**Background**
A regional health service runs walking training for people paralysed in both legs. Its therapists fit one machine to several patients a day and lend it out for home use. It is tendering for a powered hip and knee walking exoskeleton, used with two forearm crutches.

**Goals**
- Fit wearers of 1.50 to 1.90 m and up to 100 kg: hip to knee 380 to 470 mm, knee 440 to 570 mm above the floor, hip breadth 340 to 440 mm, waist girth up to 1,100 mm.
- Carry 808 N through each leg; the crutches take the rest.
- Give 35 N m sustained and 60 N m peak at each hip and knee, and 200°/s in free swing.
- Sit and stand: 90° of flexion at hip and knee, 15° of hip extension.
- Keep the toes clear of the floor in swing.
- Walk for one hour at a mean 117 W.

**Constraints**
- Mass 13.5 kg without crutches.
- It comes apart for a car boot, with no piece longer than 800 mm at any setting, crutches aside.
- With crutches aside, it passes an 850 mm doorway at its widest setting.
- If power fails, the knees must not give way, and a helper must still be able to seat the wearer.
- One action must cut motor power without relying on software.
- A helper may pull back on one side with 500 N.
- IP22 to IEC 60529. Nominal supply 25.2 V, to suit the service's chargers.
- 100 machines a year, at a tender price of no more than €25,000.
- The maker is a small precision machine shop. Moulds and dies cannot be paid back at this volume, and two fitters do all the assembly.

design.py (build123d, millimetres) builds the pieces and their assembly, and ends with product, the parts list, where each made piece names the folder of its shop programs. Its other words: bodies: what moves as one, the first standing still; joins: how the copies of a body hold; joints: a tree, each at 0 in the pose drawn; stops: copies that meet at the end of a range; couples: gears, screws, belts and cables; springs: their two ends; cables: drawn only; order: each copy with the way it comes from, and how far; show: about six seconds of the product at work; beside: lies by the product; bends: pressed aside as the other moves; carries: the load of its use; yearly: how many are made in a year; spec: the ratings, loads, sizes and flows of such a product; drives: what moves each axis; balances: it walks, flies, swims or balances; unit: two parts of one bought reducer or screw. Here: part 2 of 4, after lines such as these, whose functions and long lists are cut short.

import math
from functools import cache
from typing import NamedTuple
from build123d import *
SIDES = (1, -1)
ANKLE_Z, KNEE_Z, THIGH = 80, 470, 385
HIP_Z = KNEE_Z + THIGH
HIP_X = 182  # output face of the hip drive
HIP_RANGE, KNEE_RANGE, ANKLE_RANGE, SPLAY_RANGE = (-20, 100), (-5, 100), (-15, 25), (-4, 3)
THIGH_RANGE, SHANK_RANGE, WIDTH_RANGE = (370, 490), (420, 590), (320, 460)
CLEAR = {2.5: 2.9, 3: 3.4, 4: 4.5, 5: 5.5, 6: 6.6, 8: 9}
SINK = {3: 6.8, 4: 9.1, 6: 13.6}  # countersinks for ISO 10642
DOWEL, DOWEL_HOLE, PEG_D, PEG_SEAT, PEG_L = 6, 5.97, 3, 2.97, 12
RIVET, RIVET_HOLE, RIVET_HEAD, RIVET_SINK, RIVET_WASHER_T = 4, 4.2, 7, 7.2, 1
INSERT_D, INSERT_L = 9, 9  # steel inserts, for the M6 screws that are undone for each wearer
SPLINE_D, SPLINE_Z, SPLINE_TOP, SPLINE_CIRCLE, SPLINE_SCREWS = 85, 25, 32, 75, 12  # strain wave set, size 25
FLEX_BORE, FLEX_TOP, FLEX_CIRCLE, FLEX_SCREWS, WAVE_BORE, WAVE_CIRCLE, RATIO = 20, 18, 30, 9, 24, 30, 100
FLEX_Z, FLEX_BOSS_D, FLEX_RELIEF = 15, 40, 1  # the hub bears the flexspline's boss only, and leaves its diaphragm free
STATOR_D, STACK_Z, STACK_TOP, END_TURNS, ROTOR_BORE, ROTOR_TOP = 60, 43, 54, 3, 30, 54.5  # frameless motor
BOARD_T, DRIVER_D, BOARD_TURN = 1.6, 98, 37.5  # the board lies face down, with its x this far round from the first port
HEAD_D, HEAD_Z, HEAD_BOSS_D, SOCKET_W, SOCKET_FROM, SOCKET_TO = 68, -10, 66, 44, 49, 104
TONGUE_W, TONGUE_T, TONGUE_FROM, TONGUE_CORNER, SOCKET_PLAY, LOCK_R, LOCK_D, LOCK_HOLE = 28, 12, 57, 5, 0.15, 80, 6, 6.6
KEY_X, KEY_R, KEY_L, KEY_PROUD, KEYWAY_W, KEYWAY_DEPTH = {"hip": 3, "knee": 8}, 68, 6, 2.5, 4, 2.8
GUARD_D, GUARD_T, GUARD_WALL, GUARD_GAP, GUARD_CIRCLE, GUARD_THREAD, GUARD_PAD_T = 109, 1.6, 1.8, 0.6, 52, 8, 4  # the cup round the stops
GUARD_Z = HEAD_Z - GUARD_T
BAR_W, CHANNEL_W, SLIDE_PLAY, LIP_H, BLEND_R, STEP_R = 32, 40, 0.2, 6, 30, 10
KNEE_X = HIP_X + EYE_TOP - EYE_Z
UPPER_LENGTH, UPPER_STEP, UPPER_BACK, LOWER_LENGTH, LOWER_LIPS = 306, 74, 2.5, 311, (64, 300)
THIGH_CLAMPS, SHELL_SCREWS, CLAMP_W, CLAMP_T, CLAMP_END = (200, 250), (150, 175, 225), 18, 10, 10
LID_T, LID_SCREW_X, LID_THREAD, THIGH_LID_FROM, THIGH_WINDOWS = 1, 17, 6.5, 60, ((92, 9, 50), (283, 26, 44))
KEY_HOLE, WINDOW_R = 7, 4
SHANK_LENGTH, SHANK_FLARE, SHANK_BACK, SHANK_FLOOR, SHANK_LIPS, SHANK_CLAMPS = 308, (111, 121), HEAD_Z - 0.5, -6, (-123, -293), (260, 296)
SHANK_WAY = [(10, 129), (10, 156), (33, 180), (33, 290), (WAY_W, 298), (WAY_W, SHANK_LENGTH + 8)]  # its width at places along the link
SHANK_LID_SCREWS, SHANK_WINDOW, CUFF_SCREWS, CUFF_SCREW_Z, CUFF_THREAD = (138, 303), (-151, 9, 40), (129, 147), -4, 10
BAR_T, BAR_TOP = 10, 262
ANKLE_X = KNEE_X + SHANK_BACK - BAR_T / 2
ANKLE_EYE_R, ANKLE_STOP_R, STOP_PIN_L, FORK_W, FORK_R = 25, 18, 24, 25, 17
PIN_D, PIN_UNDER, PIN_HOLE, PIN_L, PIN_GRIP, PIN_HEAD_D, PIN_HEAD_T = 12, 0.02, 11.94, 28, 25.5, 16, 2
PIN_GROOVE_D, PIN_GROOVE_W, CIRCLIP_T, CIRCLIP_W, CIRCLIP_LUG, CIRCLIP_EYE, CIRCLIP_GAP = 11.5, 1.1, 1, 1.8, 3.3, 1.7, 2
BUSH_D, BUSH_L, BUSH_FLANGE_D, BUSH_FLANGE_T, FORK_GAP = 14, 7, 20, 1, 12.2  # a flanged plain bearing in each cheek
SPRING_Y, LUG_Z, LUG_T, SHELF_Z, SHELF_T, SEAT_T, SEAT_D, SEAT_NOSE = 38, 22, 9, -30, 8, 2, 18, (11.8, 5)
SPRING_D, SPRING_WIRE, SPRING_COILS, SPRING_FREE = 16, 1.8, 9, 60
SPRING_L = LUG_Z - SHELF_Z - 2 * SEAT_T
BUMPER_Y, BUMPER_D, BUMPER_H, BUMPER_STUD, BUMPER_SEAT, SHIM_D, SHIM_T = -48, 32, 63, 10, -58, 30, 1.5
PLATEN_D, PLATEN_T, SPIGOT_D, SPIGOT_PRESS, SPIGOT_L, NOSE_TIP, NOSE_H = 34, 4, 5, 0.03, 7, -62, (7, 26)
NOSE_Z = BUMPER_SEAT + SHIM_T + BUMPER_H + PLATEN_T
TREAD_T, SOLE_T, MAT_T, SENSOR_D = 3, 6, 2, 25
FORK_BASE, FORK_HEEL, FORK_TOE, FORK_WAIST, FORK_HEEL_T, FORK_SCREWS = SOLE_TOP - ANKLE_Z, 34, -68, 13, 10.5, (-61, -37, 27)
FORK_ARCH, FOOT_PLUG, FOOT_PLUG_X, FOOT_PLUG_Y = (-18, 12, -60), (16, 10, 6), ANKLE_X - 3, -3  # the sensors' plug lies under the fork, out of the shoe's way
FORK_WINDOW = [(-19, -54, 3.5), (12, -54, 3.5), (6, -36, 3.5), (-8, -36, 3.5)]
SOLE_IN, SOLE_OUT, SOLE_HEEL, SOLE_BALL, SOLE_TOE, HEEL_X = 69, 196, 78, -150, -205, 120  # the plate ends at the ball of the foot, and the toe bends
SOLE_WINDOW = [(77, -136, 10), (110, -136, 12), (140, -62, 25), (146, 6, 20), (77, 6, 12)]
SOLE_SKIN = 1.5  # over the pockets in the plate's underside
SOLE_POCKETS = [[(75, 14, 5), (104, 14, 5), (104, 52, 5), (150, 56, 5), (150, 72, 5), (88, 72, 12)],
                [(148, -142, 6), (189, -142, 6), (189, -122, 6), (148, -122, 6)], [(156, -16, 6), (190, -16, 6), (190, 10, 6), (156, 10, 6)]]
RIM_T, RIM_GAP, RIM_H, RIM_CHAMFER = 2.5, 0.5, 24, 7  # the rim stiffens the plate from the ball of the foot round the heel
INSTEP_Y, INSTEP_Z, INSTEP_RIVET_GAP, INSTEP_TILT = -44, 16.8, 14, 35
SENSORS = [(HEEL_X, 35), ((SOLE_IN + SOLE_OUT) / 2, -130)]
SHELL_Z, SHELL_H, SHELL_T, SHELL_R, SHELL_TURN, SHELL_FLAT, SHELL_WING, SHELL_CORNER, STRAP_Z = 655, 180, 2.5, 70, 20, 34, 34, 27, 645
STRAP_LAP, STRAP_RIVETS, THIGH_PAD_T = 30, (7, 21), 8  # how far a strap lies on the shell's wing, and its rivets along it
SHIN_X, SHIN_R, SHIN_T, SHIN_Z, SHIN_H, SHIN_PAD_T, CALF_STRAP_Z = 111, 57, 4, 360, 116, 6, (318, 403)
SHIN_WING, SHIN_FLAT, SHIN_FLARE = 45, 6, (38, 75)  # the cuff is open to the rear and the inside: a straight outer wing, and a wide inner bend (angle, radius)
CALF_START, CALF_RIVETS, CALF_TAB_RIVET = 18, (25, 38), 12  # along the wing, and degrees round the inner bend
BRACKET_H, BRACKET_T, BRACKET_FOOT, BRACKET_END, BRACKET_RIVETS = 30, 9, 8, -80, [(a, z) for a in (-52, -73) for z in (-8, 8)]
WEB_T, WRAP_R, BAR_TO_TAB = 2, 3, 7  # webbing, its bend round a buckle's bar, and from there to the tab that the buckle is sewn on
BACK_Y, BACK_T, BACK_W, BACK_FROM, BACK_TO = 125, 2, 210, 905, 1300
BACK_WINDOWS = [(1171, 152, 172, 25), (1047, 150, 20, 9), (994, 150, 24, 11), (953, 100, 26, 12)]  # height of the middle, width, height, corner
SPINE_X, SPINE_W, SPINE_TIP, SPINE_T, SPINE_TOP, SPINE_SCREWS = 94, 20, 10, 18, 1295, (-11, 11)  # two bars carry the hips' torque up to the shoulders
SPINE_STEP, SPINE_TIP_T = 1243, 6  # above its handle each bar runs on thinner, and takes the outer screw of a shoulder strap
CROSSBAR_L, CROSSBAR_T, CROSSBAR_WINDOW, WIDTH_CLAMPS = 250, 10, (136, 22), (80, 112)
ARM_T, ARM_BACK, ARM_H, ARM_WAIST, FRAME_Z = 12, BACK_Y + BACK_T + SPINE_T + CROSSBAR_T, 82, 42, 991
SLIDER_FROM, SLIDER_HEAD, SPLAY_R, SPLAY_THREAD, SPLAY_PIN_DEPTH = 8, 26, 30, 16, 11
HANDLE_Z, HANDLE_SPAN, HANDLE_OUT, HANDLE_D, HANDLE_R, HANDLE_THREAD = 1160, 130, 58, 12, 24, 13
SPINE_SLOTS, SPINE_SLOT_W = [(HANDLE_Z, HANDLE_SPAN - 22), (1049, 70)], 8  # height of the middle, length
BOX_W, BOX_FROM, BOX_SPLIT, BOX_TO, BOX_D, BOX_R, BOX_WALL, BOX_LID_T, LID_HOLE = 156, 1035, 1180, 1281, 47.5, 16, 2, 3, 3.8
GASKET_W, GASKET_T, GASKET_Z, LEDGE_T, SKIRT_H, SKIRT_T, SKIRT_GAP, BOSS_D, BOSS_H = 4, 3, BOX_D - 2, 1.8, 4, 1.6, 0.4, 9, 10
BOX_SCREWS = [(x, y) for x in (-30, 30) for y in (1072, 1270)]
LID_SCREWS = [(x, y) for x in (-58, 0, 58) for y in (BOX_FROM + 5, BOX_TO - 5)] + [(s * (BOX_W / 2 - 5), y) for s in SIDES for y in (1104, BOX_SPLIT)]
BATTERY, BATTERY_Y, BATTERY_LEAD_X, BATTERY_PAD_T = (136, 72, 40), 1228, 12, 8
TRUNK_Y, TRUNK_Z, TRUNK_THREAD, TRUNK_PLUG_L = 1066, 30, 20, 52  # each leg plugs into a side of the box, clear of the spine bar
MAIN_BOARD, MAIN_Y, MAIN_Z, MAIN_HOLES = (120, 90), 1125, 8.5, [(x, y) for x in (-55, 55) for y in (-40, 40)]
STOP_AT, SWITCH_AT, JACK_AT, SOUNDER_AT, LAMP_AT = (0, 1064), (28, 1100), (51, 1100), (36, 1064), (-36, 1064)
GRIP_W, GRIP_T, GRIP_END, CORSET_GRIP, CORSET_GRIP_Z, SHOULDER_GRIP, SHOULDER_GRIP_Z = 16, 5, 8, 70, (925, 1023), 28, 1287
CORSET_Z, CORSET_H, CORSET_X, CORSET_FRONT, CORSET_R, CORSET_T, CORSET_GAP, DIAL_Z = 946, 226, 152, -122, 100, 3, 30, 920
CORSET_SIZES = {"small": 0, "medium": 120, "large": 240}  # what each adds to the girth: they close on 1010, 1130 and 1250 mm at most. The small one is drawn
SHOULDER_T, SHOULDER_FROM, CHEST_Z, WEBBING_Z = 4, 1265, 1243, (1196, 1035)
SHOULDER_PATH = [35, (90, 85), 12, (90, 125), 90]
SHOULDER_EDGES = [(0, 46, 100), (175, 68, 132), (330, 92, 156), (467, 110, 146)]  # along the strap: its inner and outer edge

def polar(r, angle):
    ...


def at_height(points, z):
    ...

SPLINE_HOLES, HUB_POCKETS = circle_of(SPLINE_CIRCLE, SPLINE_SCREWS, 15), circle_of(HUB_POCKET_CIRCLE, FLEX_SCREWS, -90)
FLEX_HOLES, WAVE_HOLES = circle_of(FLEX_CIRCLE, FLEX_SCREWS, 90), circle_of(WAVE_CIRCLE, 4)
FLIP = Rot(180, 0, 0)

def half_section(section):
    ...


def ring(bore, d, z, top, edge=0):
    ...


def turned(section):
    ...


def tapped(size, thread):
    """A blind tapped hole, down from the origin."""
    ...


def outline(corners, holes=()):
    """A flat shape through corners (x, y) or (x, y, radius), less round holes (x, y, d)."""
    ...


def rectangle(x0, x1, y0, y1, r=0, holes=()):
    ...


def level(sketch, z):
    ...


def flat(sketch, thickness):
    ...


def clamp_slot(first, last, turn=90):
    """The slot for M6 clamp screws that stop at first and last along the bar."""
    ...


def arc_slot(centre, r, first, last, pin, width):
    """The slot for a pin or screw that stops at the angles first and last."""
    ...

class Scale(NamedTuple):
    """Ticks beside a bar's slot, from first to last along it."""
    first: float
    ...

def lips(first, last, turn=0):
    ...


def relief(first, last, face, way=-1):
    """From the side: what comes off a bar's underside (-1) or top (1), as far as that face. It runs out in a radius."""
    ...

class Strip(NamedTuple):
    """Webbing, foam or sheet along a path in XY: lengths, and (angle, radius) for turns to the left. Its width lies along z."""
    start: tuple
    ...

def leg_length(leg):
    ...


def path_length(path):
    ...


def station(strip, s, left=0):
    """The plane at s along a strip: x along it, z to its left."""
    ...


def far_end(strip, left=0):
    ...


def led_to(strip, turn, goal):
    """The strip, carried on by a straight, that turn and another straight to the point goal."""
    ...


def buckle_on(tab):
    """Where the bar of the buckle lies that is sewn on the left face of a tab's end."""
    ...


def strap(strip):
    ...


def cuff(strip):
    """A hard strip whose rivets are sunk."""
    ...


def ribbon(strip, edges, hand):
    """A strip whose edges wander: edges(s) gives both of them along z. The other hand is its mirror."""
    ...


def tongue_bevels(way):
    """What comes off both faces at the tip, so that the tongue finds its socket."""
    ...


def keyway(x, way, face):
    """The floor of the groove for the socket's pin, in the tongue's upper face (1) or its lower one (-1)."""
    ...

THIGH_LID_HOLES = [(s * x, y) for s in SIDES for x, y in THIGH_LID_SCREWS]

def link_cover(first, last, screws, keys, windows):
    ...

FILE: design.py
def make_thigh_cover():
    return link_cover(THIGH_LID_FROM, LOWER_LENGTH, THIGH_LID_HOLES, THIGH_CLAMPS, THIGH_WINDOWS)


def clamp_outline(places):
    return rectangle(-CLAMP_W / 2, CLAMP_W / 2, min(places) - CLAMP_END, max(places) + CLAMP_END, 5)


def make_thigh_clamp_plate():
    with BuildPart() as piece:
        extrude(clamp_outline(THIGH_CLAMPS + SHELL_SCREWS), CLAMP_T, dir=(0, 0, 1))
        for size, places in ((INSERT_D, THIGH_CLAMPS), (5, SHELL_SCREWS)):
            with Locations(*[(0, y) for y in places]):
                Hole(size / 2)
    return piece.part


def make_shank_clamp_plate():
    with BuildPart() as piece:
        extrude(clamp_outline(SHANK_CLAMPS), CLAMP_T, dir=(0, 0, 1))
        with Locations(*[(0, y) for y in SHANK_CLAMPS]):
            Hole(INSERT_D / 2)
    return piece.part


# The shell, its pads and straps are drawn for the left leg, in plan.
CLAMP_X = HIP_X + UPPER_BACK - CLAMP_T
WING = Strip((CLAMP_X - SHELL_T / 2, 0), -90, [SHELL_FLAT / 2, (-SHELL_TURN, SHELL_R), SHELL_WING], SHELL_T, SHELL_H)  # the shell's front half
WING_L = path_length(WING.path)


def across_thigh(t, inward, short, height, corner, holes):
    """A strip that follows the shell from its rear wing to its front one, so far inside it and so much shorter at each end."""
    x, y, _ = station(WING, WING_L - short, -inward).origin
    bend = (-SHELL_TURN, SHELL_R - inward)
    path = [SHELL_WING - short, bend, SHELL_FLAT, bend, SHELL_WING - short]
    return Strip((x, -y), SHELL_TURN - 90, path, t, height, (corner, corner), [(path_length(path) / 2 + s, SHELL_Z - z, d) for s, z, d in holes])


THIGH_SHELL = across_thigh(SHELL_T, 0, 0, SHELL_H, SHELL_CORNER, [(0, KNEE_Z + h, CLEAR[5]) for h in SHELL_SCREWS] + [(0, KNEE_Z + h, KEY_HOLE) for h in THIGH_CLAMPS]
                           + [(way * (WING_L - STRAP_LAP + s), STRAP_Z, RIVET_HOLE) for way in SIDES for s in STRAP_RIVETS])
THIGH_PAD = across_thigh(THIGH_PAD_T, (SHELL_T + THIGH_PAD_T) / 2, 3, SHELL_H - 6, SHELL_CORNER - 3, [(0, KNEE_Z + h, 11) for h in SHELL_SCREWS])
STRAP_BEND = [STRAP_LAP + 7, (SHELL_TURN - 90, 40)]
THIGH_STRAP = Strip(tuple(station(WING, WING_L - STRAP_LAP, (SHELL_T + WEB_T) / 2).origin)[:2], -90 - SHELL_TURN, [*STRAP_BEND, 18], WEB_T, 25,
                    holes=[(s, 0, RIVET_HOLE) for s in STRAP_RIVETS])
THIGH_FRONT = far_end(THIGH_STRAP).origin
# The band runs from the buckle in front to an adjuster on the rear wing's tab, and is drawn back through it to the wearer's girth.
BAND_R, BAND_GAP, BAND_LAP, BAND_W = 66, 4, 6, 38
BAND_TAB = THIGH_STRAP._replace(path=[*STRAP_BEND, 9], width=BAND_W)
BAND_SIDE, BAND_REAR = -2 * (THIGH_FRONT.Y + BAND_R), buckle_on(BAND_TAB).position.X - THIGH_FRONT.X + BAND_GAP + BAND_LAP
BAND_PATH = [BAND_LAP, (-90, BAND_R), BAND_SIDE, (-90, BAND_R), BAND_REAR, (180, WRAP_R), BAND_REAR, (90, BAND_R + 2 * WRAP_R), 10]
THIGH_BAND = Strip((THIGH_FRONT.X - BAND_GAP, THIGH_FRONT.Y), 180, BAND_PATH, WEB_T, BAND_W, (0, 8))
# Its pad lines it as far as the adjuster, which has a pad of its own on the tab; the rear end lies loose, and slides over that one at a smaller girth.
BAND_PAD_T, BAND_PAD_W = 4, 56
BAND_PAD_IN = (WEB_T + BAND_PAD_T) / 2
BAND_PAD = Strip((THIGH_FRONT.X + 18, THIGH_FRONT.Y + BAND_PAD_IN), 180, [18 + BAND_GAP + BAND_LAP, (-90, BAND_R - BAND_PAD_IN), BAND_SIDE, (-85, BAND_R - BAND_PAD_IN), 1],
                 BAND_PAD_T, BAND_PAD_W, (22, 0))
ADJUSTER_PAD = Strip((THIGH_FRONT.X - BAND_GAP - BAND_LAP - 4, -THIGH_FRONT.Y - BAND_PAD_IN), 0, [4 + BAND_REAR + BAR_TO_TAB + BAND_TAB.path[-1], (-60, STRAP_BEND[1][1] - BAND_PAD_IN), 1],
                     BAND_PAD_T, BAND_PAD_W)


def make_thigh_shell():
    return cuff(THIGH_SHELL)


def make_thigh_pad():
    return strap(THIGH_PAD)


def make_thigh_strap():
    return strap(THIGH_STRAP)


def make_band_tab():
    return strap(BAND_TAB)


def make_thigh_band():
    return strap(THIGH_BAND)


def make_band_pad():
    return strap(BAND_PAD)


def make_adjuster_pad():
    return strap(ADJUSTER_PAD)


# ======================================================================== shank
def both_sides(half):
    return outline([(-x, *rest) for x, *rest in half] + half[::-1])


def shank_outline():
    return both_sides([(TONGUE_W / 2, -TONGUE_FROM, TONGUE_CORNER), (TONGUE_W / 2, -SHANK_FLARE[0], 20), (CHANNEL_W / 2, -SHANK_FLARE[1], 3), (CHANNEL_W / 2, -SHANK_LENGTH, 1)])


def shank_lips():
    return lips(*SHANK_LIPS)


def shank_way():
    return both_sides([(width / 2, -y, 4.5) for width, y in SHANK_WAY])


SHANK_LID_HOLES = [(s * LID_SCREW_X, -y) for s in SIDES for y in SHANK_LID_SCREWS]
CUFF_HOLES = [Plane((s * CHANNEL_W / 2, -y, CUFF_SCREW_Z), z_dir=(s, 0, 0)) for s in SIDES for y in CUFF_SCREWS]


def shank_link(hand):
    with BuildPart() as piece:
        extrude(level(shank_outline(), SHANK_BACK), TONGUE_T / 2 - SHANK_BACK, dir=(0, 0, 1))
        for side_view in (relief(-TONGUE_FROM, -SOCKET_TO - 1, -TONGUE_T / 2), tongue_bevels(-1)):
            extrude(side_view, CHANNEL_W, both=True, mode=Mode.SUBTRACT)
        extrude(keyway(-hand * KEY_X["knee"], -1, -1), TONGUE_T, dir=(0, 0, -1), mode=Mode.SUBTRACT)
        extrude(level(shank_lips(), SHANK_BACK), LIP_H, dir=(0, 0, -1))
        extrude(level(shank_way(), SHANK_FLOOR), TONGUE_T, dir=(0, 0, 1), mode=Mode.SUBTRACT)
        with Locations((0, -LOCK_R)):
            Hole(LOCK_HOLE / 2)
        with Locations(*[(0, -y) for y in SHANK_CLAMPS]):
            Hole(CLEAR[6] / 2)
        with Locations(*at_height(SHANK_LID_HOLES, TONGUE_T / 2)):
            add(tapped(3, LID_THREAD), mode=Mode.SUBTRACT)
        with Locations(*CUFF_HOLES):
            add(tapped(5, CUFF_THREAD), mode=Mode.SUBTRACT)
    return piece.part


def make_left_shank_link():
    return shank_link(1)


def make_right_shank_link():
    return shank_link(-1)


def make_shank_cover():
    return link_cover(-SHANK_LENGTH, SHANK_LIPS[0], SHANK_LID_HOLES, [-y for y in SHANK_CLAMPS], [SHANK_WINDOW])


# The ankle's pieces are drawn from the side: x to the rear, y up, the origin on the ankle's axis.
def ankle_bar_outline():
    with BuildSketch() as sketch:
        Circle(ANKLE_EYE_R)
        heel = SPRING_Y + SEAT_D / 2
        add(outline([(BAR_W / 2, 0), (BAR_W / 2, 8), (22, 8), (22, LUG_Z, 4.5), (heel, LUG_Z, 1), (heel, LUG_Z + LUG_T, 3), (BAR_W / 2, LUG_Z + LUG_T, 4.5),
                     (BAR_W / 2, BAR_TOP, 8), (-BAR_W / 2, BAR_TOP, 8), (-BAR_W / 2, NOSE_Z + NOSE_H[1], 16), (NOSE_TIP, NOSE_Z + NOSE_H[0], 4), (NOSE_TIP, NOSE_Z, 1), (0, NOSE_Z)]))
        fillet([v for v in sketch.vertices() if abs(math.hypot(v.X, v.Y) - ANKLE_EYE_R) < 0.01 and v.Y > 1], 4.5)
    return sketch.sketch


def ankle_slot():
    return clamp_slot(SHANK_RANGE[0] - SHANK_CLAMPS[1] - ANKLE_Z, SHANK_RANGE[1] - SHANK_CLAMPS[0] - ANKLE_Z)


def ankle_stop_slot():
    return arc_slot((0, 0), ANKLE_STOP_R, ANKLE_RANGE[0] - 90, ANKLE_RANGE[1] - 90, DOWEL, 6.4)


SHANK_SCALE = Scale(*[v - SHANK_LENGTH - ANKLE_Z for v in SHANK_RANGE])


def make_ankle_bar():
    with BuildPart() as piece:
        extrude(ankle_bar_outline(), BAR_T / 2, both=True)
        for s in SIDES:
            extrude(SHANK_SCALE.ticks(s * BAR_T / 2), 1, dir=(0, 0, s), mode=Mode.SUBTRACT)
        for slot in (ankle_slot(), ankle_stop_slot()):
            extrude(slot, BAR_T, both=True, mode=Mode.SUBTRACT)
        Hole(PIN_HOLE / 2)
        with Locations(Plane((SPRING_Y, LUG_Z, 0), z_dir=(0, 1, 0))):
            Cylinder(4 / 2, 3 * LUG_T, mode=Mode.SUBTRACT)
        with Locations(Plane((BUMPER_Y, NOSE_Z, 0), z_dir=(0, -1, 0))):
            Hole(SPIGOT_D / 2, SPIGOT_L + 1)
    return piece.part


PLATEN = [(0, -PLATEN_T), (PLATEN_D, -PLATEN_T, 0.5), (PLATEN_D, 0, 0.5), (SPIGOT_D + SPIGOT_PRESS, 0), (SPIGOT_D + SPIGOT_PRESS, SPIGOT_L, 0.5), (0, SPIGOT_L)]


def make_bumper_platen():
    return turned(PLATEN)


def fork_outline():
    with BuildSketch() as sketch:
        heel = SPRING_Y + SEAT_D / 2
        front, rear, top = FORK_ARCH
        add(outline([(-FORK_WAIST, 0), (-FORK_WAIST, SHELF_Z, 12), (BUMPER_Y + BUMPER_D / 2 + 3, BUMPER_SEAT, 5.5), (FORK_TOE, BUMPER_SEAT, 3), (FORK_TOE, FORK_BASE, 1),
                     (front, FORK_BASE, 1), (front, top, 9), (rear, top, 9), (rear, FORK_BASE, 1), (FORK_HEEL, FORK_BASE, 1), (FORK_HEEL, FORK_BASE + FORK_HEEL_T, 3),
                     (FORK_WAIST + 8, FORK_BASE + FORK_HEEL_T, 5.5), (FORK_WAIST, SHELF_Z - SHELF_T, 5.5), (heel, SHELF_Z - SHELF_T, 4), (heel, SHELF_Z, 1), (FORK_WAIST, SHELF_Z, 5.5), (FORK_WAIST, 0)]))
        Circle(FORK_R)
        fillet([v for v in sketch.vertices() if abs(math.hypot(v.X, v.Y) - FORK_R) < 0.01 and v.Y < -1], 8)
    return sketch.sketch


def make_ankle_fork():
    with BuildPart() as piece:
        extrude(fork_outline(), FORK_W / 2, both=True)
        extrude(rectangle(-2 * FORK_R, 2 * FORK_R, SHELF_Z, 2 * FORK_R), FORK_GAP / 2, both=True, mode=Mode.SUBTRACT)
        Hole(BUSH_D / 2)
        with Locations((0, -ANKLE_STOP_R)):
            Hole(DOWEL_HOLE / 2)
        with Locations(Plane((SPRING_Y, SHELF_Z, 0), z_dir=(0, 1, 0))):
            Hole(4 / 2, SHELF_T + 1)
        extrude(outline(FORK_WINDOW), FORK_W, both=True, mode=Mode.SUBTRACT)
        with Locations(*[Plane((x, FORK_BASE, 0), z_dir=(0, -1, 0)) for x in (BUMPER_Y, *FORK_SCREWS)]):
            Hole(6 / 2, BUMPER_SEAT - FORK_BASE + 1)
    return piece.part


def make_ankle_pin():
    d, head, groove = PIN_D - PIN_UNDER, -PIN_GRIP / 2, PIN_GRIP / 2
    return turned([(0, head - PIN_HEAD_T), (PIN_HEAD_D, head - PIN_HEAD_T, 0.8), (PIN_HEAD_D, head), (d, head), (d, groove), (PIN_GROOVE_D, groove),
                   (PIN_GROOVE_D, groove + PIN_GROOVE_W), (d, groove + PIN_GROOVE_W), (d, head + PIN_L, 0.5), (0, head + PIN_L)])


def make_ankle_circlip():  # of one width all round
    with BuildPart() as piece:
        with BuildSketch():
            Circle(PIN_GROOVE_D / 2 + CIRCLIP_W)
            with Locations((0, PIN_GROOVE_D / 2)):
                RectangleRounded(CIRCLIP_GAP + 2 * CIRCLIP_LUG, 2 * CIRCLIP_LUG, 1.5)
                Rectangle(CIRCLIP_GAP, 3 * CIRCLIP_LUG, mode=Mode.SUBTRACT)
                with Locations(*[(s * (CIRCLIP_GAP + CIRCLIP_LUG) / 2, CIRCLIP_LUG / 2) for s in SIDES]):
                    Circle(CIRCLIP_EYE / 2, mode=Mode.SUBTRACT)
            Circle(PIN_GROOVE_D / 2, mode=Mode.SUBTRACT)
        extrude(amount=CIRCLIP_T / 2, both=True)
    return piece.part


SPRING_SEAT = [(CLEAR[4], 0), (SEAT_D, 0), (SEAT_D, SEAT_T), (SEAT_NOSE[0], SEAT_T), (SEAT_NOSE[0], SEAT_NOSE[1], 0.8), (CLEAR[4], SEAT_NOSE[1])]


def make_spring_seat():
    return turned(SPRING_SEAT)


def make_ankle_spring():
    return turned(ring(SPRING_D - 2 * SPRING_WIRE, SPRING_D, 0, SPRING_L))


# The shin cuff, its pad and straps are drawn for the left leg, in plan, round the shin's axis.
BRACKET_X, BRACKET_Z, CUFF_R = KNEE_X + CUFF_SCREW_Z - SHIN_X, KNEE_Z - sum(CUFF_SCREWS) / 2, SHIN_R + SHIN_T


def round_shin(out, t, width, longer=0, **more):
    """A strip that follows the cuff from its wing to its inner edge, so far outside its inner face and so much longer at each end."""
    return Strip((SHIN_R + out, SHIN_WING + longer), -90, [SHIN_WING + longer, (-90, SHIN_R + out), SHIN_FLAT, (-SHIN_FLARE[0], SHIN_FLARE[1] + out), 1 + longer], t, width, **more)


def bracket_outline():
    with BuildSketch() as sketch:
        Circle(CUFF_R + BRACKET_T)
        add(outline([(0, 0), polar(2 * CUFF_R, BRACKET_END), polar(2 * CUFF_R, -50), polar(2 * CUFF_R, -21)]), mode=Mode.INTERSECT)
        add(rectangle(40, KNEE_X + TONGUE_T / 2 - SHIN_X, -CHANNEL_W / 2 - BRACKET_FOOT, -CHANNEL_W / 2, 1))
        Circle(CUFF_R, mode=Mode.SUBTRACT)
        fillet(sketch.vertices().sort_by_distance((CUFF_R + BRACKET_T / 2, -CHANNEL_W / 2 - BRACKET_FOOT, 0))[0], 12)
    return sketch.sketch


BRACKET_SEATS = [Plane((BRACKET_X, -CHANNEL_W / 2 - BRACKET_FOOT, KNEE_Z - y - BRACKET_Z), z_dir=(0, -1, 0)) for y in CUFF_SCREWS]
BRACKET_MOUTHS = [Plane((*polar(CUFF_R + BRACKET_T, a), z), z_dir=(*polar(1, a), 0)) for a, z in BRACKET_RIVETS]


def make_cuff_bracket():
    with BuildPart() as piece:
        extrude(bracket_outline(), BRACKET_H / 2, both=True)
        for d, mouths in ((CLEAR[5], BRACKET_SEATS), (RIVET_HOLE, BRACKET_MOUTHS)):
            with Locations(*mouths):
                Hole(d / 2, BRACKET_T + 1)
    return piece.part


def shin_cuff(side):
    """The right cuff lies upside down, so its holes do too."""
    shell = round_shin(SHIN_T / 2, SHIN_T, SHIN_H, tips=(8, 8))
    rivets = [(SHIN_WING + leg_length((a, shell.path[1][1])), BRACKET_Z + z) for a, z in BRACKET_RIVETS]
    rivets += [(s, z) for s in (path_length([*shell.path[:3], (CALF_TAB_RIVET, shell.path[3][1])]), *(SHIN_WING - y for y in CALF_RIVETS)) for z in CALF_STRAP_Z]
    return shell._replace(holes=[(s, side * (SHIN_Z - z), RIVET_HOLE) for s, z in rivets])


def make_left_shin_cuff():
    return cuff(shin_cuff(1))


def make_right_shin_cuff():
    return cuff(shin_cuff(-1))


SHIN_PAD = round_shin(-SHIN_PAD_T / 2, SHIN_PAD_T, SHIN_H + 4, 4)  # it lines the whole cuff, and stands past all of its edges
# Each calf strap is riveted behind the link, and goes round the calf to a cam buckle on a doubled tab in front. It closes on calves of 300 to 450 mm.
CALF_TAB_R, CALF_TAB_LEAD = SHIN_FLARE[1] + SHIN_T + WEB_T, 13
CALF_TAB = Strip((CALF_TAB_LEAD - SHIN_FLAT, -CUFF_R - WEB_T), 180, [CALF_TAB_LEAD, (-16, CALF_TAB_R), 15], 2 * WEB_T, 25, (12, 0),
                 [(CALF_TAB_LEAD + leg_length((CALF_TAB_RIVET, CALF_TAB_R)), 0, RIVET_HOLE)])
CALF_LOOP = Strip((CUFF_R + WEB_T / 2, CALF_START), 90, [SHIN_WING + 3 - CALF_START, (55, 20), 1, (105, 66)], WEB_T, 25, (0, 10), [(y - CALF_START, 0, RIVET_HOLE) for y in CALF_RIVETS])
CALF_LOOP = led_to(CALF_LOOP, (94, 12), buckle_on(CALF_TAB).position)
CALF_STRAP = CALF_LOOP._replace(path=[*CALF_LOOP.path, (-180, WRAP_R), CALF_LOOP.path[-1], (-94, 12 + 2 * WRAP_R), 90])


def make_shin_pad():
    return strap(SHIN_PAD)


def make_calf_tab():
    return strap(CALF_TAB)


def make_calf_strap():
    return strap(CALF_STRAP)


# ======================================================================== foot, drawn for the left side
HEEL_CORNERS = [(SOLE_OUT, 42, 16), (HEEL_X + 36, SOLE_HEEL, 18), (HEEL_X - 36, SOLE_HEEL, 22), (SOLE_IN, 20, 100)]
TOE_CORNERS = [(SOLE_IN, SOLE_BALL - 15, 36), (SOLE_IN + 32, SOLE_TOE, 30), (SOLE_OUT - 32, SOLE_TOE, 30), (SOLE_OUT, SOLE_BALL - 15, 36)]
SOLE_HOLES = [(ANKLE_X, y) for y in FORK_SCREWS]


def sole_outline(holes=()):
    with BuildSketch() as sketch:
        add(outline(HEEL_CORNERS + TOE_CORNERS, holes))
        add(outline(SOLE_WINDOW), mode=Mode.SUBTRACT)
    return sketch.sketch


def tray(out, front):
    """The sole from the heel to front, and so much wider all round."""
    with BuildSketch() as sketch:
        add(outline(HEEL_CORNERS + [(SOLE_IN, front + out), (SOLE_OUT, front + out)]))
        offset(amount=out)
    return sketch.sketch


def plate_outline():
    return tray(RIM_GAP + RIM_T, SOLE_BALL)


RIM_ENDS = [(x + way * (RIM_GAP + RIM_T / 2), SOLE_BALL + RIM_GAP + RIM_T) for x, way in ((SOLE_IN, -1), (SOLE_OUT, 1))]


def plate_rim():
    with BuildSketch() as sketch:
        add(plate_outline())
        add(tray(RIM_GAP, SOLE_TOE), mode=Mode.SUBTRACT)
        for x, y in RIM_ENDS:
            add(rectangle(x - RIM_T, x + RIM_T, SOLE_TOE, y), mode=Mode.SUBTRACT)
    return sketch.sketch


FOOT_RIVETS = [(x, INSTEP_Y + y, INSTEP_Z - TREAD_T + z) for x, _ in RIM_ENDS for y, z in (polar(s * INSTEP_RIVET_GAP / 2, INSTEP_TILT) for s in SIDES)]


def foot_plate(hand):
    with BuildPart() as piece:
        extrude(plate_rim(), RIM_H, dir=(0, 0, 1))
        chamfer([piece.edges().filter_by(Axis.X).sort_by_distance((*end, RIM_H))[0] for end in RIM_ENDS], RIM_CHAMFER)
        extrude(plate_outline(), SOLE_T, dir=(0, 0, 1))
        extrude(outline(SOLE_WINDOW), SOLE_T, dir=(0, 0, 1), mode=Mode.SUBTRACT)
        for corners in SOLE_POCKETS:
            extrude(outline(corners), SOLE_T - SOLE_SKIN, dir=(0, 0, 1), mode=Mode.SUBTRACT)
        with Locations(*SOLE_HOLES), Locations(FLIP):
            CounterSinkHole(CLEAR[6] / 2, SINK[6] / 2, counter_sink_angle=90)
        with Locations(*FOOT_RIVETS):
            Cylinder(RIVET_HOLE / 2, 2 * RIM_T, rotation=(0, 90, 0), mode=Mode.SUBTRACT)
        if hand < 0:
            mirror(about=Plane.YZ, mode=Mode.REPLACE)
    return piece.part


def make_left_foot_plate():
    return foot_plate(1)


def make_right_foot_plate():
    return foot_plate(-1)


def make_tread():
    return flat(sole_outline([(*p, 14) for p in SOLE_HOLES]), TREAD_T)


def make_toe_pad():  # it fills the plate's thickness ahead of the ball of the foot
    return flat(outline([(SOLE_IN, SOLE_BALL - 0.5), *TOE_CORNERS, (SOLE_OUT, SOLE_BALL - 0.5)]), SOLE_T)


LEAD_START = (ANKLE_X - FORK_W / 2 - 2, FOOT_PLUG_Y)


def make_foot_mat():  # the sensors and their flat tails lie in it
    with BuildPart() as piece:
        with BuildSketch():
            add(sole_outline())
            add(rectangle(LEAD_START[0] - 1, SOLE_OUT + 5, FORK_TOE - 1, FORK_HEEL + 1, 1), mode=Mode.SUBTRACT)
            for place in SENSORS:
                with Locations(place):
                    Circle(SENSOR_D / 2 + 1, mode=Mode.SUBTRACT)
                SlotCenterPoint([(a + b) / 2 for a, b in zip(LEAD_START, place)], place, 7, mode=Mode.SUBTRACT)
        extrude(amount=MAT_T)
    return piece.part


# The inner strap ends short of the outer one; its toothed strap bridges the gap and is drawn through the ratchet.
INSTEP_T, INSTEP_LEG, INSTEP_BEND, INSTEP_SLOPE, INSTEP_CROWN, LADDER_W, LADDER_T, BASE_T = 3, 55, (30, 45), 36, 4, 20, 2.5, 2
INSTEP_HALF, (SLOPE_COS, SLOPE_SIN) = (SOLE_OUT - SOLE_IN + INSTEP_T) / 2 + RIM_GAP + RIM_T, polar(1, INSTEP_BEND[0])
INSTEP_R = (INSTEP_HALF - INSTEP_BEND[1] * (1 - SLOPE_COS) - INSTEP_SLOPE * SLOPE_SIN - INSTEP_CROWN / 2) / SLOPE_COS
STRAP_END, CROWN_TURN, CROWN = [s * INSTEP_RIVET_GAP / 2 for s in SIDES], INSTEP_BEND[0] - 90, INSTEP_CROWN + BASE_T / SLOPE_COS
OUTER_STRAP = Strip((INSTEP_HALF, -10), 90, [INSTEP_LEG, INSTEP_BEND, 14], INSTEP_T, 50, (24, 8), [(10, across, RIVET_HOLE) for across in STRAP_END])
INNER_PATH = [INSTEP_LEG, (-INSTEP_BEND[0], INSTEP_BEND[1]), INSTEP_SLOPE, (CROWN_TURN, INSTEP_R), CROWN, (-25, INSTEP_R), 1]
INNER_STRAP = OUTER_STRAP._replace(start=(-INSTEP_HALF, -10), path=INNER_PATH, tips=(24, 0))
LADDER_LAP, LADDER_R = 30, INSTEP_R + (INSTEP_T + LADDER_T) / 2
LADDER = Strip(tuple(station(INNER_STRAP, path_length(INNER_PATH[:4]) - leg_length((LADDER_LAP, INSTEP_R)), LADDER_R - INSTEP_R).origin)[:2], LADDER_LAP,
               [(-LADDER_LAP, LADDER_R), CROWN, (CROWN_TURN, LADDER_R), 75], LADDER_T, LADDER_W, (0, 8))


def make_outer_foot_strap():
    return strap(OUTER_STRAP)


def make_inner_foot_strap():
    return strap(INNER_STRAP)


# ======================================================================== pelvic frame
ARM_Z = FRAME_Z - HIP_Z
ARM_HOLE_D, ARM_HOLE = 16, (ARM_BACK - 26, ARM_Z)


def arm_outline():
    """From the side: x to the rear, y up, the origin on the hip's axis."""
    half, top, low = TONGUE_W / 2, ARM_Z + ARM_WAIST / 2, ARM_Z - ARM_WAIST / 2
    return outline([(-half, TONGUE_FROM, TONGUE_CORNER), (half, TONGUE_FROM, TONGUE_CORNER), (half, low, 10), (ARM_BACK - 32, low, 12), (ARM_BACK - 20, ARM_Z - ARM_H / 2, 8), (ARM_BACK, ARM_Z - ARM_H / 2, 1),
                    (ARM_BACK, ARM_Z + ARM_H / 2, 1), (ARM_BACK - 20, ARM_Z + ARM_H / 2, 8), (ARM_BACK - 32, top, 12), (-half, top, 40)])


def arm_window():
    with BuildSketch() as sketch:
        with Locations((70, ARM_Z)):
            SlotOverall(80, 20)
    return sketch.sketch


SPLAY_HOLES = [(ARM_BACK, ARM_Z + s * SPLAY_R, 0) for s in SIDES]


def make_pelvic_arm():
    with BuildPart() as piece:
        extrude(arm_outline(), ARM_T / 2, both=True)
        extrude(arm_window(), ARM_T, both=True, mode=Mode.SUBTRACT)
        for s in SIDES:
            extrude(keyway(-KEY_X["hip"], 1, s), ARM_T, dir=(0, 0, s), mode=Mode.SUBTRACT)
        extrude(tongue_bevels(1), TONGUE_W, both=True, mode=Mode.SUBTRACT)
        for d, place in ((LOCK_HOLE, (0, LOCK_R)), (ARM_HOLE_D, ARM_HOLE)):
            with Locations(place):
                Hole(d / 2)
        with Locations(*[Plane(p, z_dir=(1, 0, 0)) for p in SPLAY_HOLES]):
            add(tapped(8, SPLAY_THREAD), mode=Mode.SUBTRACT)
        with Locations(Plane((ARM_BACK, ARM_Z, 0), z_dir=(1, 0, 0))):
            Hole(DOWEL_HOLE / 2, SPLAY_PIN_DEPTH)
    return piece.part


WIDTH_TRAVEL = [w / 2 - HIP_X - GUARD_Z + GUARD_PAD_T for w in WIDTH_RANGE]
WIDTH_SCALE = Scale(*[CROSSBAR_L / 2 - v for v in WIDTH_TRAVEL[::-1]], 0)


def slider_outline():
    half = [(SLIDER_FROM, BAR_W / 2, 4), (HIP_X - SLIDER_HEAD / 2, BAR_W / 2, 10), (HIP_X - SLIDER_HEAD / 2, ARM_H / 2, 5), (HIP_X + SLIDER_HEAD / 2, ARM_H / 2, 10)]
    return outline([(x, -y, r) for x, y, r in half] + half[::-1])

def slider_slots():
    return [clamp_slot(WIDTH_CLAMPS[0] - WIDTH_TRAVEL[1], WIDTH_CLAMPS[1] - WIDTH_TRAVEL[0], 0),
            *[arc_slot((HIP_X, 0), SPLAY_R, a + SPLAY_RANGE[0], a + SPLAY_RANGE[1], 8, CLEAR[8]) for a in (90, 270)]]


def make_pelvic_slider():
    with BuildPart() as piece:
        extrude(slider_outline(), BAR_T / 2, both=True)
        for slot in slider_slots():
            extrude(slot, BAR_T, both=True, mode=Mode.SUBTRACT)
        with Locations((HIP_X, 0)):
            Hole(DOWEL / 2 + 0.025)
        for s in SIDES:
            extrude(WIDTH_SCALE.ticks(s * BAR_T / 2), 1, dir=(0, 0, s), mode=Mode.SUBTRACT)
    return piece.part


def crossbar_outline():
    return rectangle(-CROSSBAR_L / 2, CROSSBAR_L / 2, -CHANNEL_W / 2, CHANNEL_W / 2, 1)


def crossbar_lips():
    return lips(1 - CROSSBAR_L / 2, CROSSBAR_L / 2 - 1, 90)


def crossbar_window():
    with BuildSketch() as sketch:
        SlotOverall(*CROSSBAR_WINDOW)
    return sketch.sketch


WIDTH_HOLES, CROSSBAR_SCREWS = [(s * x, 0) for s in SIDES for x in WIDTH_CLAMPS], [(s * SPINE_X, y) for s in SIDES for y in SPINE_SCREWS]


def make_crossbar():
    with BuildPart() as piece:
        extrude(crossbar_outline(), CROSSBAR_T, dir=(0, 0, 1))
        extrude(level(crossbar_lips(), CROSSBAR_T), LIP_H, dir=(0, 0, 1))
        extrude(crossbar_window(), CROSSBAR_T, mode=Mode.SUBTRACT)
        for size, places in ((INSERT_D, WIDTH_HOLES), (6, CROSSBAR_SCREWS)):
            with Locations(*places):
                Hole(size / 2)
    return piece.part


# The back plate, box and lid are drawn from behind: y is the height over the floor, z points to the rear.
HANDLE_HOLES = [(s * SPINE_X, HANDLE_Z + k * HANDLE_SPAN / 2) for s in SIDES for k in SIDES]
FRAME_HOLES = [(x, FRAME_Z + y) for x, y in CROSSBAR_SCREWS]
CORSET_HOLES = [(s * CORSET_GRIP / 2, z) for z in CORSET_GRIP_Z for s in SIDES]
INNER_SHOULDER_HOLES, OUTER_SHOULDER_HOLES = ([(s * x, SHOULDER_GRIP_Z) for s in SIDES] for x in (SPINE_X - SHOULDER_GRIP, SPINE_X))
SHOULDER_HOLES = INNER_SHOULDER_HOLES + OUTER_SHOULDER_HOLES
SPINE_HOLES = [(0, y) for x, y in FRAME_HOLES + HANDLE_HOLES if x > 0]


def spine_outline():
    return both_sides([(SPINE_W / 2, FRAME_Z - CHANNEL_W / 2, 3), (SPINE_W / 2, FRAME_Z + CHANNEL_W), (SPINE_TIP / 2, SPINE_TOP, 3)])


def spine_slots():
    with BuildSketch() as sketch:
        for z, length in SPINE_SLOTS:
            with Locations((0, z)):
                SlotOverall(length, SPINE_SLOT_W, rotation=90)
    return sketch.sketch


def spine_step():
    """From the side: what comes off the back of the tip."""
    return Plane.YZ * rectangle(SPINE_STEP - STEP_R, SPINE_TOP + 2 * STEP_R, SPINE_TIP_T, SPINE_T + 2 * STEP_R, STEP_R)


def make_spine_bar():
    with BuildPart() as piece:
        extrude(spine_outline(), SPINE_T, dir=(0, 0, 1))
        extrude(spine_slots(), SPINE_T, mode=Mode.SUBTRACT)
        extrude(spine_step(), SPINE_W, both=True, mode=Mode.SUBTRACT)
        with Locations(*SPINE_HOLES):
            Hole(CLEAR[6] / 2)
        with Locations((0, SHOULDER_GRIP_Z)):
            Hole(CLEAR[4] / 2)
    return piece.part


def back_plate_outline():
    with BuildSketch() as sketch:
        add(both_sides([(52, BACK_FROM, 15), (BACK_W / 2, FRAME_Z - 28, 20), (BACK_W / 2, BACK_TO, 20)]))
        for z, width, height, r in BACK_WINDOWS:
            with Locations((0, z)):
                RectangleRounded(width, height, r, mode=Mode.SUBTRACT)
        for d, places in ((CLEAR[6], HANDLE_HOLES + FRAME_HOLES), (CLEAR[4], BOX_SCREWS + CORSET_HOLES + SHOULDER_HOLES)):
            with Locations(*places):
                Circle(d / 2, mode=Mode.SUBTRACT)
    return sketch.sketch


def make_back_plate():
    return flat(back_plate_outline(), BACK_T)


def grip_outline(span, holes=0):
    return rectangle(-span / 2 - GRIP_END, span / 2 + GRIP_END, -GRIP_W / 2, GRIP_W / 2, 5, [(s * span / 2, 0, holes) for s in SIDES if holes])


def make_corset_bar():
    return flat(grip_outline(CORSET_GRIP, 4), GRIP_T)


def make_shoulder_bar():
    return flat(grip_outline(SHOULDER_GRIP, 4), GRIP_T)


def make_handle():
    with BuildPart() as piece:
        with BuildLine() as path:
            FilletPolyline((0, -HANDLE_SPAN / 2, 0), (0, -HANDLE_SPAN / 2, HANDLE_OUT), (0, HANDLE_SPAN / 2, HANDLE_OUT), (0, HANDLE_SPAN / 2, 0), radius=HANDLE_R)
        with BuildSketch(Plane((0, -HANDLE_SPAN / 2, 0))):
            Circle(HANDLE_D / 2)
        sweep(path=path.line)
        with Locations(*[(0, s * HANDLE_SPAN / 2) for s in SIDES]), Locations(FLIP):
            add(tapped(6, HANDLE_THREAD), mode=Mode.SUBTRACT)
    return piece.part


def box_outline(inset=0):
    return rectangle(inset - BOX_W / 2, BOX_W / 2 - inset, BOX_FROM + inset, BOX_TO - inset, BOX_R - inset)


def box_mouth(inset=0):
    """What lies so far inside the walls and the bosses of the lid's screws."""
    with BuildSketch() as sketch:
        add(box_outline(BOX_WALL + inset))
        with Locations(*LID_SCREWS):
            Circle(BOSS_D / 2 + inset, mode=Mode.SUBTRACT)
    return sketch.sketch


MAIN_SCREWS = [(x, MAIN_Y + y) for x, y in MAIN_HOLES]
TRUNK_MOUTHS = [Plane((-s * BOX_W / 2, TRUNK_Y, TRUNK_Z), x_dir=(0, 1, 0), z_dir=(-s, 0, 0)) for s in SIDES]


def make_box():
    with BuildPart() as piece:
        extrude(box_outline(), BOX_D, dir=(0, 0, 1))
        extrude(level(box_outline(BOX_WALL), BOX_WALL), BOX_D, dir=(0, 0, 1), mode=Mode.SUBTRACT)
        with BuildSketch():
            with Locations((0, BOX_SPLIT)):  # wall between battery and board
                Rectangle(BOX_W - 2, BOX_WALL)
        extrude(amount=GASKET_Z)
        with BuildSketch(Plane.XY.offset(BOX_D)):
            with Locations(*LID_SCREWS):
                Circle(BOSS_D / 2)
        extrude(amount=-BOSS_H)
        with BuildSketch(Plane.XY.offset(GASKET_Z)):  # the gasket's ledge
            add(box_outline(1))
            add(box_mouth(GASKET_W), mode=Mode.SUBTRACT)
        extrude(amount=-LEDGE_T)
        with BuildSketch():  # ribs round the battery
            with Locations((0, BATTERY_Y)):
                with GridLocations(BOX_W - 6, 40, 2, 2):
                    Rectangle(BOX_W - 6 - BATTERY[0] - 0.6, 2)
                with GridLocations(90, BATTERY[1] + 12.6, 2, 2):
                    Rectangle(2, 12)
            add(rectangle(1 - BOX_W / 2, BOX_W / 2 - 1, BOX_SPLIT, BOX_TO - 1), mode=Mode.INTERSECT)
        extrude(amount=BOX_D - 15)
        with BuildSketch():
            with Locations(*MAIN_SCREWS):
                Circle(BOSS_D / 2)
            with Locations(*BOX_SCREWS):
                Circle(5.5)
        extrude(amount=MAIN_Z)
        with Locations(*at_height(LID_SCREWS, BOX_D), *at_height(MAIN_SCREWS, MAIN_Z)):
            Hole(2, 7.5)
        with Locations(*BOX_SCREWS):
            Cylinder(2.5, 3 * MAIN_Z, mode=Mode.SUBTRACT)
        with Locations(*TRUNK_MOUTHS):
            Hole(TRUNK_THREAD / 2 + 0.15, BOX_WALL + 1)
        with Locations((BATTERY_LEAD_X, BOX_SPLIT, BOX_D)):  # way for the battery's lead
            Box(20, 5, 2 * (BOX_D - MAIN_Z), mode=Mode.SUBTRACT)
    return piece.part


def make_box_lid():
    with BuildPart() as piece:
        extrude(level(box_outline(-SKIRT_GAP - SKIRT_T), BOX_D - SKIRT_H), SKIRT_H + BOX_LID_T, dir=(0, 0, 1))
        fillet(piece.edges().group_by(Axis.Z)[-1], 2)
        extrude(level(box_outline(-SKIRT_GAP), BOX_D), SKIRT_H, dir=(0, 0, -1), mode=Mode.SUBTRACT)
        with BuildSketch(Plane.XY.offset(BOX_D)):  # two frames of ribs
            for low, high in ((BOX_FROM + 14, BOX_SPLIT - 4), (BOX_SPLIT + 4, BOX_TO - 14)):
                add(rectangle(16 - BOX_W / 2, BOX_W / 2 - 16, low, high, 6))
                add(rectangle(18 - BOX_W / 2, BOX_W / 2 - 18, low + 2, high - 2, 4), mode=Mode.SUBTRACT)
        extrude(amount=-4)
        for d, places in ((LID_HOLE, LID_SCREWS), (16.3, (STOP_AT, SOUNDER_AT)), (8.3, (JACK_AT, LAMP_AT))):
            with Locations(*places):
                Hole(d / 2)
        with Locations((*SWITCH_AT, BOX_D)):
            Box(19, 12.7, 4 * BOX_LID_T, mode=Mode.SUBTRACT)
    return piece.part


def make_lid_gasket():  # closed-cell foam
    with BuildPart() as piece:
        with BuildSketch():
            add(box_mouth(0.2))
            add(box_mouth(GASKET_W), mode=Mode.SUBTRACT)
        extrude(amount=GASKET_T)
    return piece.part


def make_battery_pad():
    return flat(rectangle(-55, 55, -25, 25, 6), BATTERY_PAD_T)


def main_outline():
    with BuildSketch() as sketch:
        RectangleRounded(*MAIN_BOARD, 3)
    return sketch.sketch


def make_main_board():
    with BuildPart() as piece:
        extrude(main_outline(), BOARD_T)
        with Locations(*MAIN_HOLES):
            Hole(1.6)
    return piece.part


def make_back_pad():
    return flat(rectangle(-BACK_W / 2 + 2, BACK_W / 2 - 2, CORSET_Z + CORSET_H / 2 + 4, SHOULDER_FROM - 4, 16, [(*p, 12) for p in HANDLE_HOLES] + [(*p, 9) for p in BOX_SCREWS if p[1] < SHOULDER_FROM]), 10)


def make_lumbar_pad():
    with BuildPart() as piece:
        with BuildSketch():
            add(rectangle(-CORSET_FLAT, CORSET_FLAT, 900, CORSET_Z + CORSET_H / 2 - 8, 16))
            with Locations(*[(0, z) for z in CORSET_GRIP_Z]):  # the corset's bars lie deep in it
                RectangleRounded(CORSET_GRIP + 2 * GRIP_END + 1, GRIP_W + 1, 5, mode=Mode.SUBTRACT)
        extrude(amount=10)
    return piece.part


def make_hip_pad():
    return flat(outline([(-TONGUE_W / 2, SOCKET_TO + 3, 4), (ARM_BACK - 34, ARM_Z - ARM_WAIST / 2, 6), (ARM_BACK - 34, ARM_Z + ARM_WAIST / 2, 6), (-TONGUE_W / 2, ARM_Z + ARM_WAIST / 2, 40)]), 10)


# ======================================================================== corset and harness
CORSET_FLAT, CORSET_SIDE, CORSET_BEND = CORSET_X - CORSET_R, BACK_Y - CORSET_FRONT - 2 * CORSET_R, (90, CORSET_R - CORSET_T / 2)


def corset(size):
    more = CORSET_SIZES[size]
    side = [CORSET_FLAT - CORSET_GAP / 2 + more / 4, CORSET_BEND, CORSET_SIDE, CORSET_BEND]
    path = [*side, 2 * CORSET_FLAT + more / 2, *side[::-1]]
    return Strip((CORSET_GAP / 2, CORSET_FRONT + CORSET_T / 2), 0, path, CORSET_T, CORSET_H, (20, 20), [(path_length(path) / 2 - x, CORSET_Z - z, CLEAR[4]) for x, z in CORSET_HOLES])


def on_corset(angle, out):
    """The point so far outside the corset's right front corner, that many degrees from the front."""
    x, y = polar(CORSET_R + out, -90 - angle)
    return x - CORSET_FLAT, y + CORSET_FRONT + CORSET_R


PANEL_TURN, PANEL_T, STAY_TURN, STAYS = 22, 3, 8, (36, 62)
FRONT_PANEL = Strip(tuple(a + b for a, b in zip(on_corset(PANEL_TURN, PANEL_T / 2), polar(-14, -PANEL_TURN))), -PANEL_TURN,
                    [14, (PANEL_TURN, CORSET_R + PANEL_T / 2), 2 * CORSET_FLAT, (PANEL_TURN, CORSET_R + PANEL_T / 2), 14], PANEL_T, CORSET_H - 30, (13, 13))
STAY = Strip((-1, -CORSET_R - 1), 0, [1, (STAY_TURN, CORSET_R + 1), 1], 2, CORSET_H - 16)

# The shoulder strap is drawn from the side: x to the rear, y up, z to the wearer's left.
SHOULDER = Strip((BACK_Y - SHOULDER_T / 2, SHOULDER_FROM), 90, SHOULDER_PATH, SHOULDER_T, 0, holes=[(z - SHOULDER_FROM, -x, CLEAR[4]) for x, z in SHOULDER_HOLES if x > 0])
CHEST_Y = station(SHOULDER, path_length(SHOULDER_PATH)).origin.X - SHOULDER_T / 2


def shoulder_edges(s):
    """Both edges of the strap, on a smooth curve through their rows."""
    weight = lambda row: math.prod((s - other[0]) / (row[0] - other[0]) for other in SHOULDER_EDGES if other is not row)
    return [sum(weight(row) * row[k] for row in SHOULDER_EDGES) for k in (1, 2)]


# The side webbing slants from the shoulder strap to a buckle; the lower webbing comes up from the corset and is drawn back through it.
WEBBING_R, WEBBING_LAP, WEBBING_FOOT, WEBBING_BAR = 26, 14, 12, 20
WEBBING = Strip((CORSET_X + WEB_T / 2 - WEBBING_R - WEBBING_LAP, CHEST_Y - WEB_T / 2), 0, [WEBBING_LAP, (90, WEBBING_R), 16], WEB_T, 25)
WEBBING_REST = WEBBING_FOOT - far_end(WEBBING).origin.Y
WEBBING_SLOPE = (WEBBING_Z[1] - WEBBING_Z[0]) / (path_length(WEBBING.path) + WEBBING_REST)
LOWER_WEBBING = Strip((WEBBING_BAR - WEBBING_REST * math.hypot(1, WEBBING_SLOPE), 0), 0, [], WEB_T, WEBBING.width, (0, 8))
LOWER_WEBBING = LOWER_WEBBING._replace(path=[-LOWER_WEBBING.start[0], (180, WRAP_R), 80])


def webbing_edges(s):
    return [WEBBING_SLOPE * s + way * WEBBING.width / 2 * math.hypot(1, WEBBING_SLOPE) for way in (-1, 1)]


CHEST_HALF, CHEST_TURN, CHEST_R, CHEST_BAR = 125, 25, 60, 12
CHEST_END = CHEST_HALF - CHEST_BAR - 30 - 2 * polar(CHEST_R, CHEST_TURN)[1] - polar(24, CHEST_TURN)[0]
CHEST_STRAP = Strip((-CHEST_HALF, CHEST_Y - WEB_T / 2), 0, [30, (-CHEST_TURN, CHEST_R), 24, (CHEST_TURN, CHEST_R), CHEST_END, (-180, WRAP_R), CHEST_END,
                                                            (-CHEST_TURN, CHEST_R + 2 * WRAP_R), 24], WEB_T, 15)


def make_corset():
    return strap(corset("small"))


def make_front_panel():
    return strap(FRONT_PANEL)


def make_stay_pocket():
    return strap(STAY)


def make_left_shoulder_strap():
    return ribbon(SHOULDER, shoulder_edges, 1)


def make_right_shoulder_strap():
    return ribbon(SHOULDER, shoulder_edges, -1)


def make_left_side_webbing():
    return ribbon(WEBBING, webbing_edges, 1)


def make_right_side_webbing():
    return ribbon(WEBBING, webbing_edges, -1)


def make_lower_webbing():
    return strap(LOWER_WEBBING)


def make_chest_strap():
    return strap(CHEST_STRAP)


# ======================================================================== bought parts
HEADS = {"ISO4762": {2.5: (4.5, 2.5, 2), 3: (5.5, 3, 2.5), 4: (7, 4, 3), 5: (8.5, 5, 4), 6: (10, 6, 5), 8: (13, 8, 6)},  # diameter, height, key
         "ISO7380": {3: (5.7, 1.65, 2), 4: (7.6, 2.2, 2.5), 5: (9.5, 2.75, 3), 6: (10.5, 3.3, 4)},
         "ISO10642": {3: (6.72, 1.86, 2), 4: (8.96, 2.48, 2.5), 6: (13.44, 3.72, 4)}}
# The ISO 4762 screws are class 12.9. Those that clamp a setting are done up dry, M6 to 12 N m and M8 to 32 N m.
# All others that go into metal, and the plungers, take thread lock, which also seals the holes in the gear's grease room.
SCREWS = {"Eye screw": ("ISO10642", 4, 20), "Flexspline screw": ("ISO4762", 5, 25), "Circular spline screw": ("ISO4762", 3, 20),
          "Wave generator screw": ("ISO10642", 3, 8), "Brake screw": ("ISO4762", 2.5, 12), "Cover screw": ("ISO7380", 3, 10), "Cap screw": ("ISO7380", 4, 12),
          "Thigh clamp screw": ("ISO4762", 6, 25), "Shank clamp screw": ("ISO4762", 6, 25), "Port screw": ("ISO7380", 3, 12), "Driver screw": ("ISO7380", 3, 6),
          "Link cover screw": ("ISO7380", 3, 6), "Shell screw": ("ISO7380", 5, 12), "Cuff screw": ("ISO4762", 5, 16),
          "Seat screw": ("ISO7380", 4, 12), "Fork screw, thread lock": ("ISO10642", 6, 16), "Width screw": ("ISO4762", 6, 20), "Splay screw": ("ISO4762", 8, 25),
          "Frame screw, thread lock": ("ISO7380", 6, 30), "Handle screw": ("ISO7380", 6, 30), "Box screw": ("ISO7380", 4, 10),
          "Corset screw": ("ISO7380", 4, 10), "Shoulder screw": ("ISO7380", 4, 10), "Spine tip screw": ("ISO7380", 4, 16), "Knob screw": ("ISO4762", 3, 12),
          "Lid screw": ("ISO7380", 3, 8), "Board screw": ("ISO7380", 3, 6), "Guard screw": ("ISO7380", 3, 8)}
# Each strap's rivet has a large washer on the webbing: its grip through both of them and the piece behind
RIVET_GRIPS = {name: t + RIVET_WASHER_T for name, t in (("Thigh", SHELL_T + WEB_T), ("Shin", SHIN_T + WEB_T), ("Tab", SHIN_T + CALF_TAB.t), ("Foot", RIM_T + INSTEP_T))}
SUNK_GRIPS = {**{name: RIVET_GRIPS[name] for name in ("Thigh", "Shin", "Tab")}, "Bracket": BRACKET_T + SHIN_T}  # the cuffs' rivets lie flush toward the wearer
BUTTON = [(0, 4), (20, 4), (20, 6), (16, 6), (16, 10, 0.8), (0, 10)]


def hexagon(flats, z):
    with BuildSketch(Plane.XY.offset(z)) as sketch:
        RegularPolygon(flats / 2, 6, major_radius=False)
    return sketch.sketch


def make_screw(name):
    kind, size, length = SCREWS[name]
    d, high, key = HEADS[kind][size]
    head = {"ISO4762": [(size, 0), (d, 0), (d, high, size / 10), (0, high)],
            "ISO7380": [(size, 0), (d, 0), (d, 0.15 * high), (0.9 * d, 0.42 * high), (0.72 * d, 0.75 * high), (1.25 * key, high), (0, high)],
            "ISO10642": [(size, -high), (d, 0), (0, 0)]}[kind]
    with BuildPart() as piece:
        revolve(half_section([(0, -length), (size, -length, 0.12 * size), *head]), Axis.Z)
        extrude(hexagon(key, head[-1][1]), -0.55 * high, mode=Mode.SUBTRACT)
    return piece.part


def with_hexagon(section, flats, z, high):
    with BuildPart() as piece:
        revolve(half_section(section), Axis.Z)
        extrude(hexagon(flats, z), high)
    return piece.part


def make_nut(size, flats, high):
    with BuildPart() as piece:
        extrude(hexagon(flats, 0), high)
        Hole(size / 2)
    return piece.part


def drilled(section, d, places):
    with BuildPart() as piece:
        revolve(half_section(section), Axis.Z)
        with Locations(*places):
            Hole(d / 2)
    return piece.part


def make_set_screw():
    with BuildPart() as piece:
        revolve(half_section([(0, -8), (5, -8, 0.6), (5, 0), (0, 0)]), Axis.Z)
        extrude(hexagon(2.5, 0), -3, mode=Mode.SUBTRACT)
    return piece.part


def make_flexspline():
    return drilled([(FLEX_BORE, FLEX_Z, 0.3), (62.5, FLEX_Z, 0.4), (62.5, SPLINE_Z), (63.4, SPLINE_Z), (63.4, SPLINE_TOP), (61.5, SPLINE_TOP), (61.5, FLEX_Z + 0.6),
                    (FLEX_BOSS_D, FLEX_Z + 0.6), (FLEX_BOSS_D, FLEX_TOP), (FLEX_BORE, FLEX_TOP)], CLEAR[5], FLEX_HOLES)


def make_circular_spline():
    return drilled(ring(63.6, SPLINE_D - 0.02, SPLINE_Z, SPLINE_TOP, 0.3), CLEAR[3], SPLINE_HOLES)


def make_wave_generator():
    return drilled(ring(WAVE_BORE, 61.3, SPLINE_Z + 0.5, SPLINE_TOP, 0.3), 3, WAVE_HOLES)


def make_stator():
    return turned([(41, STACK_Z - END_TURNS, 1), (57, STACK_Z - END_TURNS, 1), (57, STACK_Z), (STATOR_D, STACK_Z, 0.3), (STATOR_D, STACK_TOP), (57, STACK_TOP), (57, STACK_TOP + END_TURNS, 1),
                   (41, STACK_TOP + END_TURNS, 1), (41, STACK_TOP), (39.2, STACK_TOP), (39.2, STACK_Z), (41, STACK_Z)])
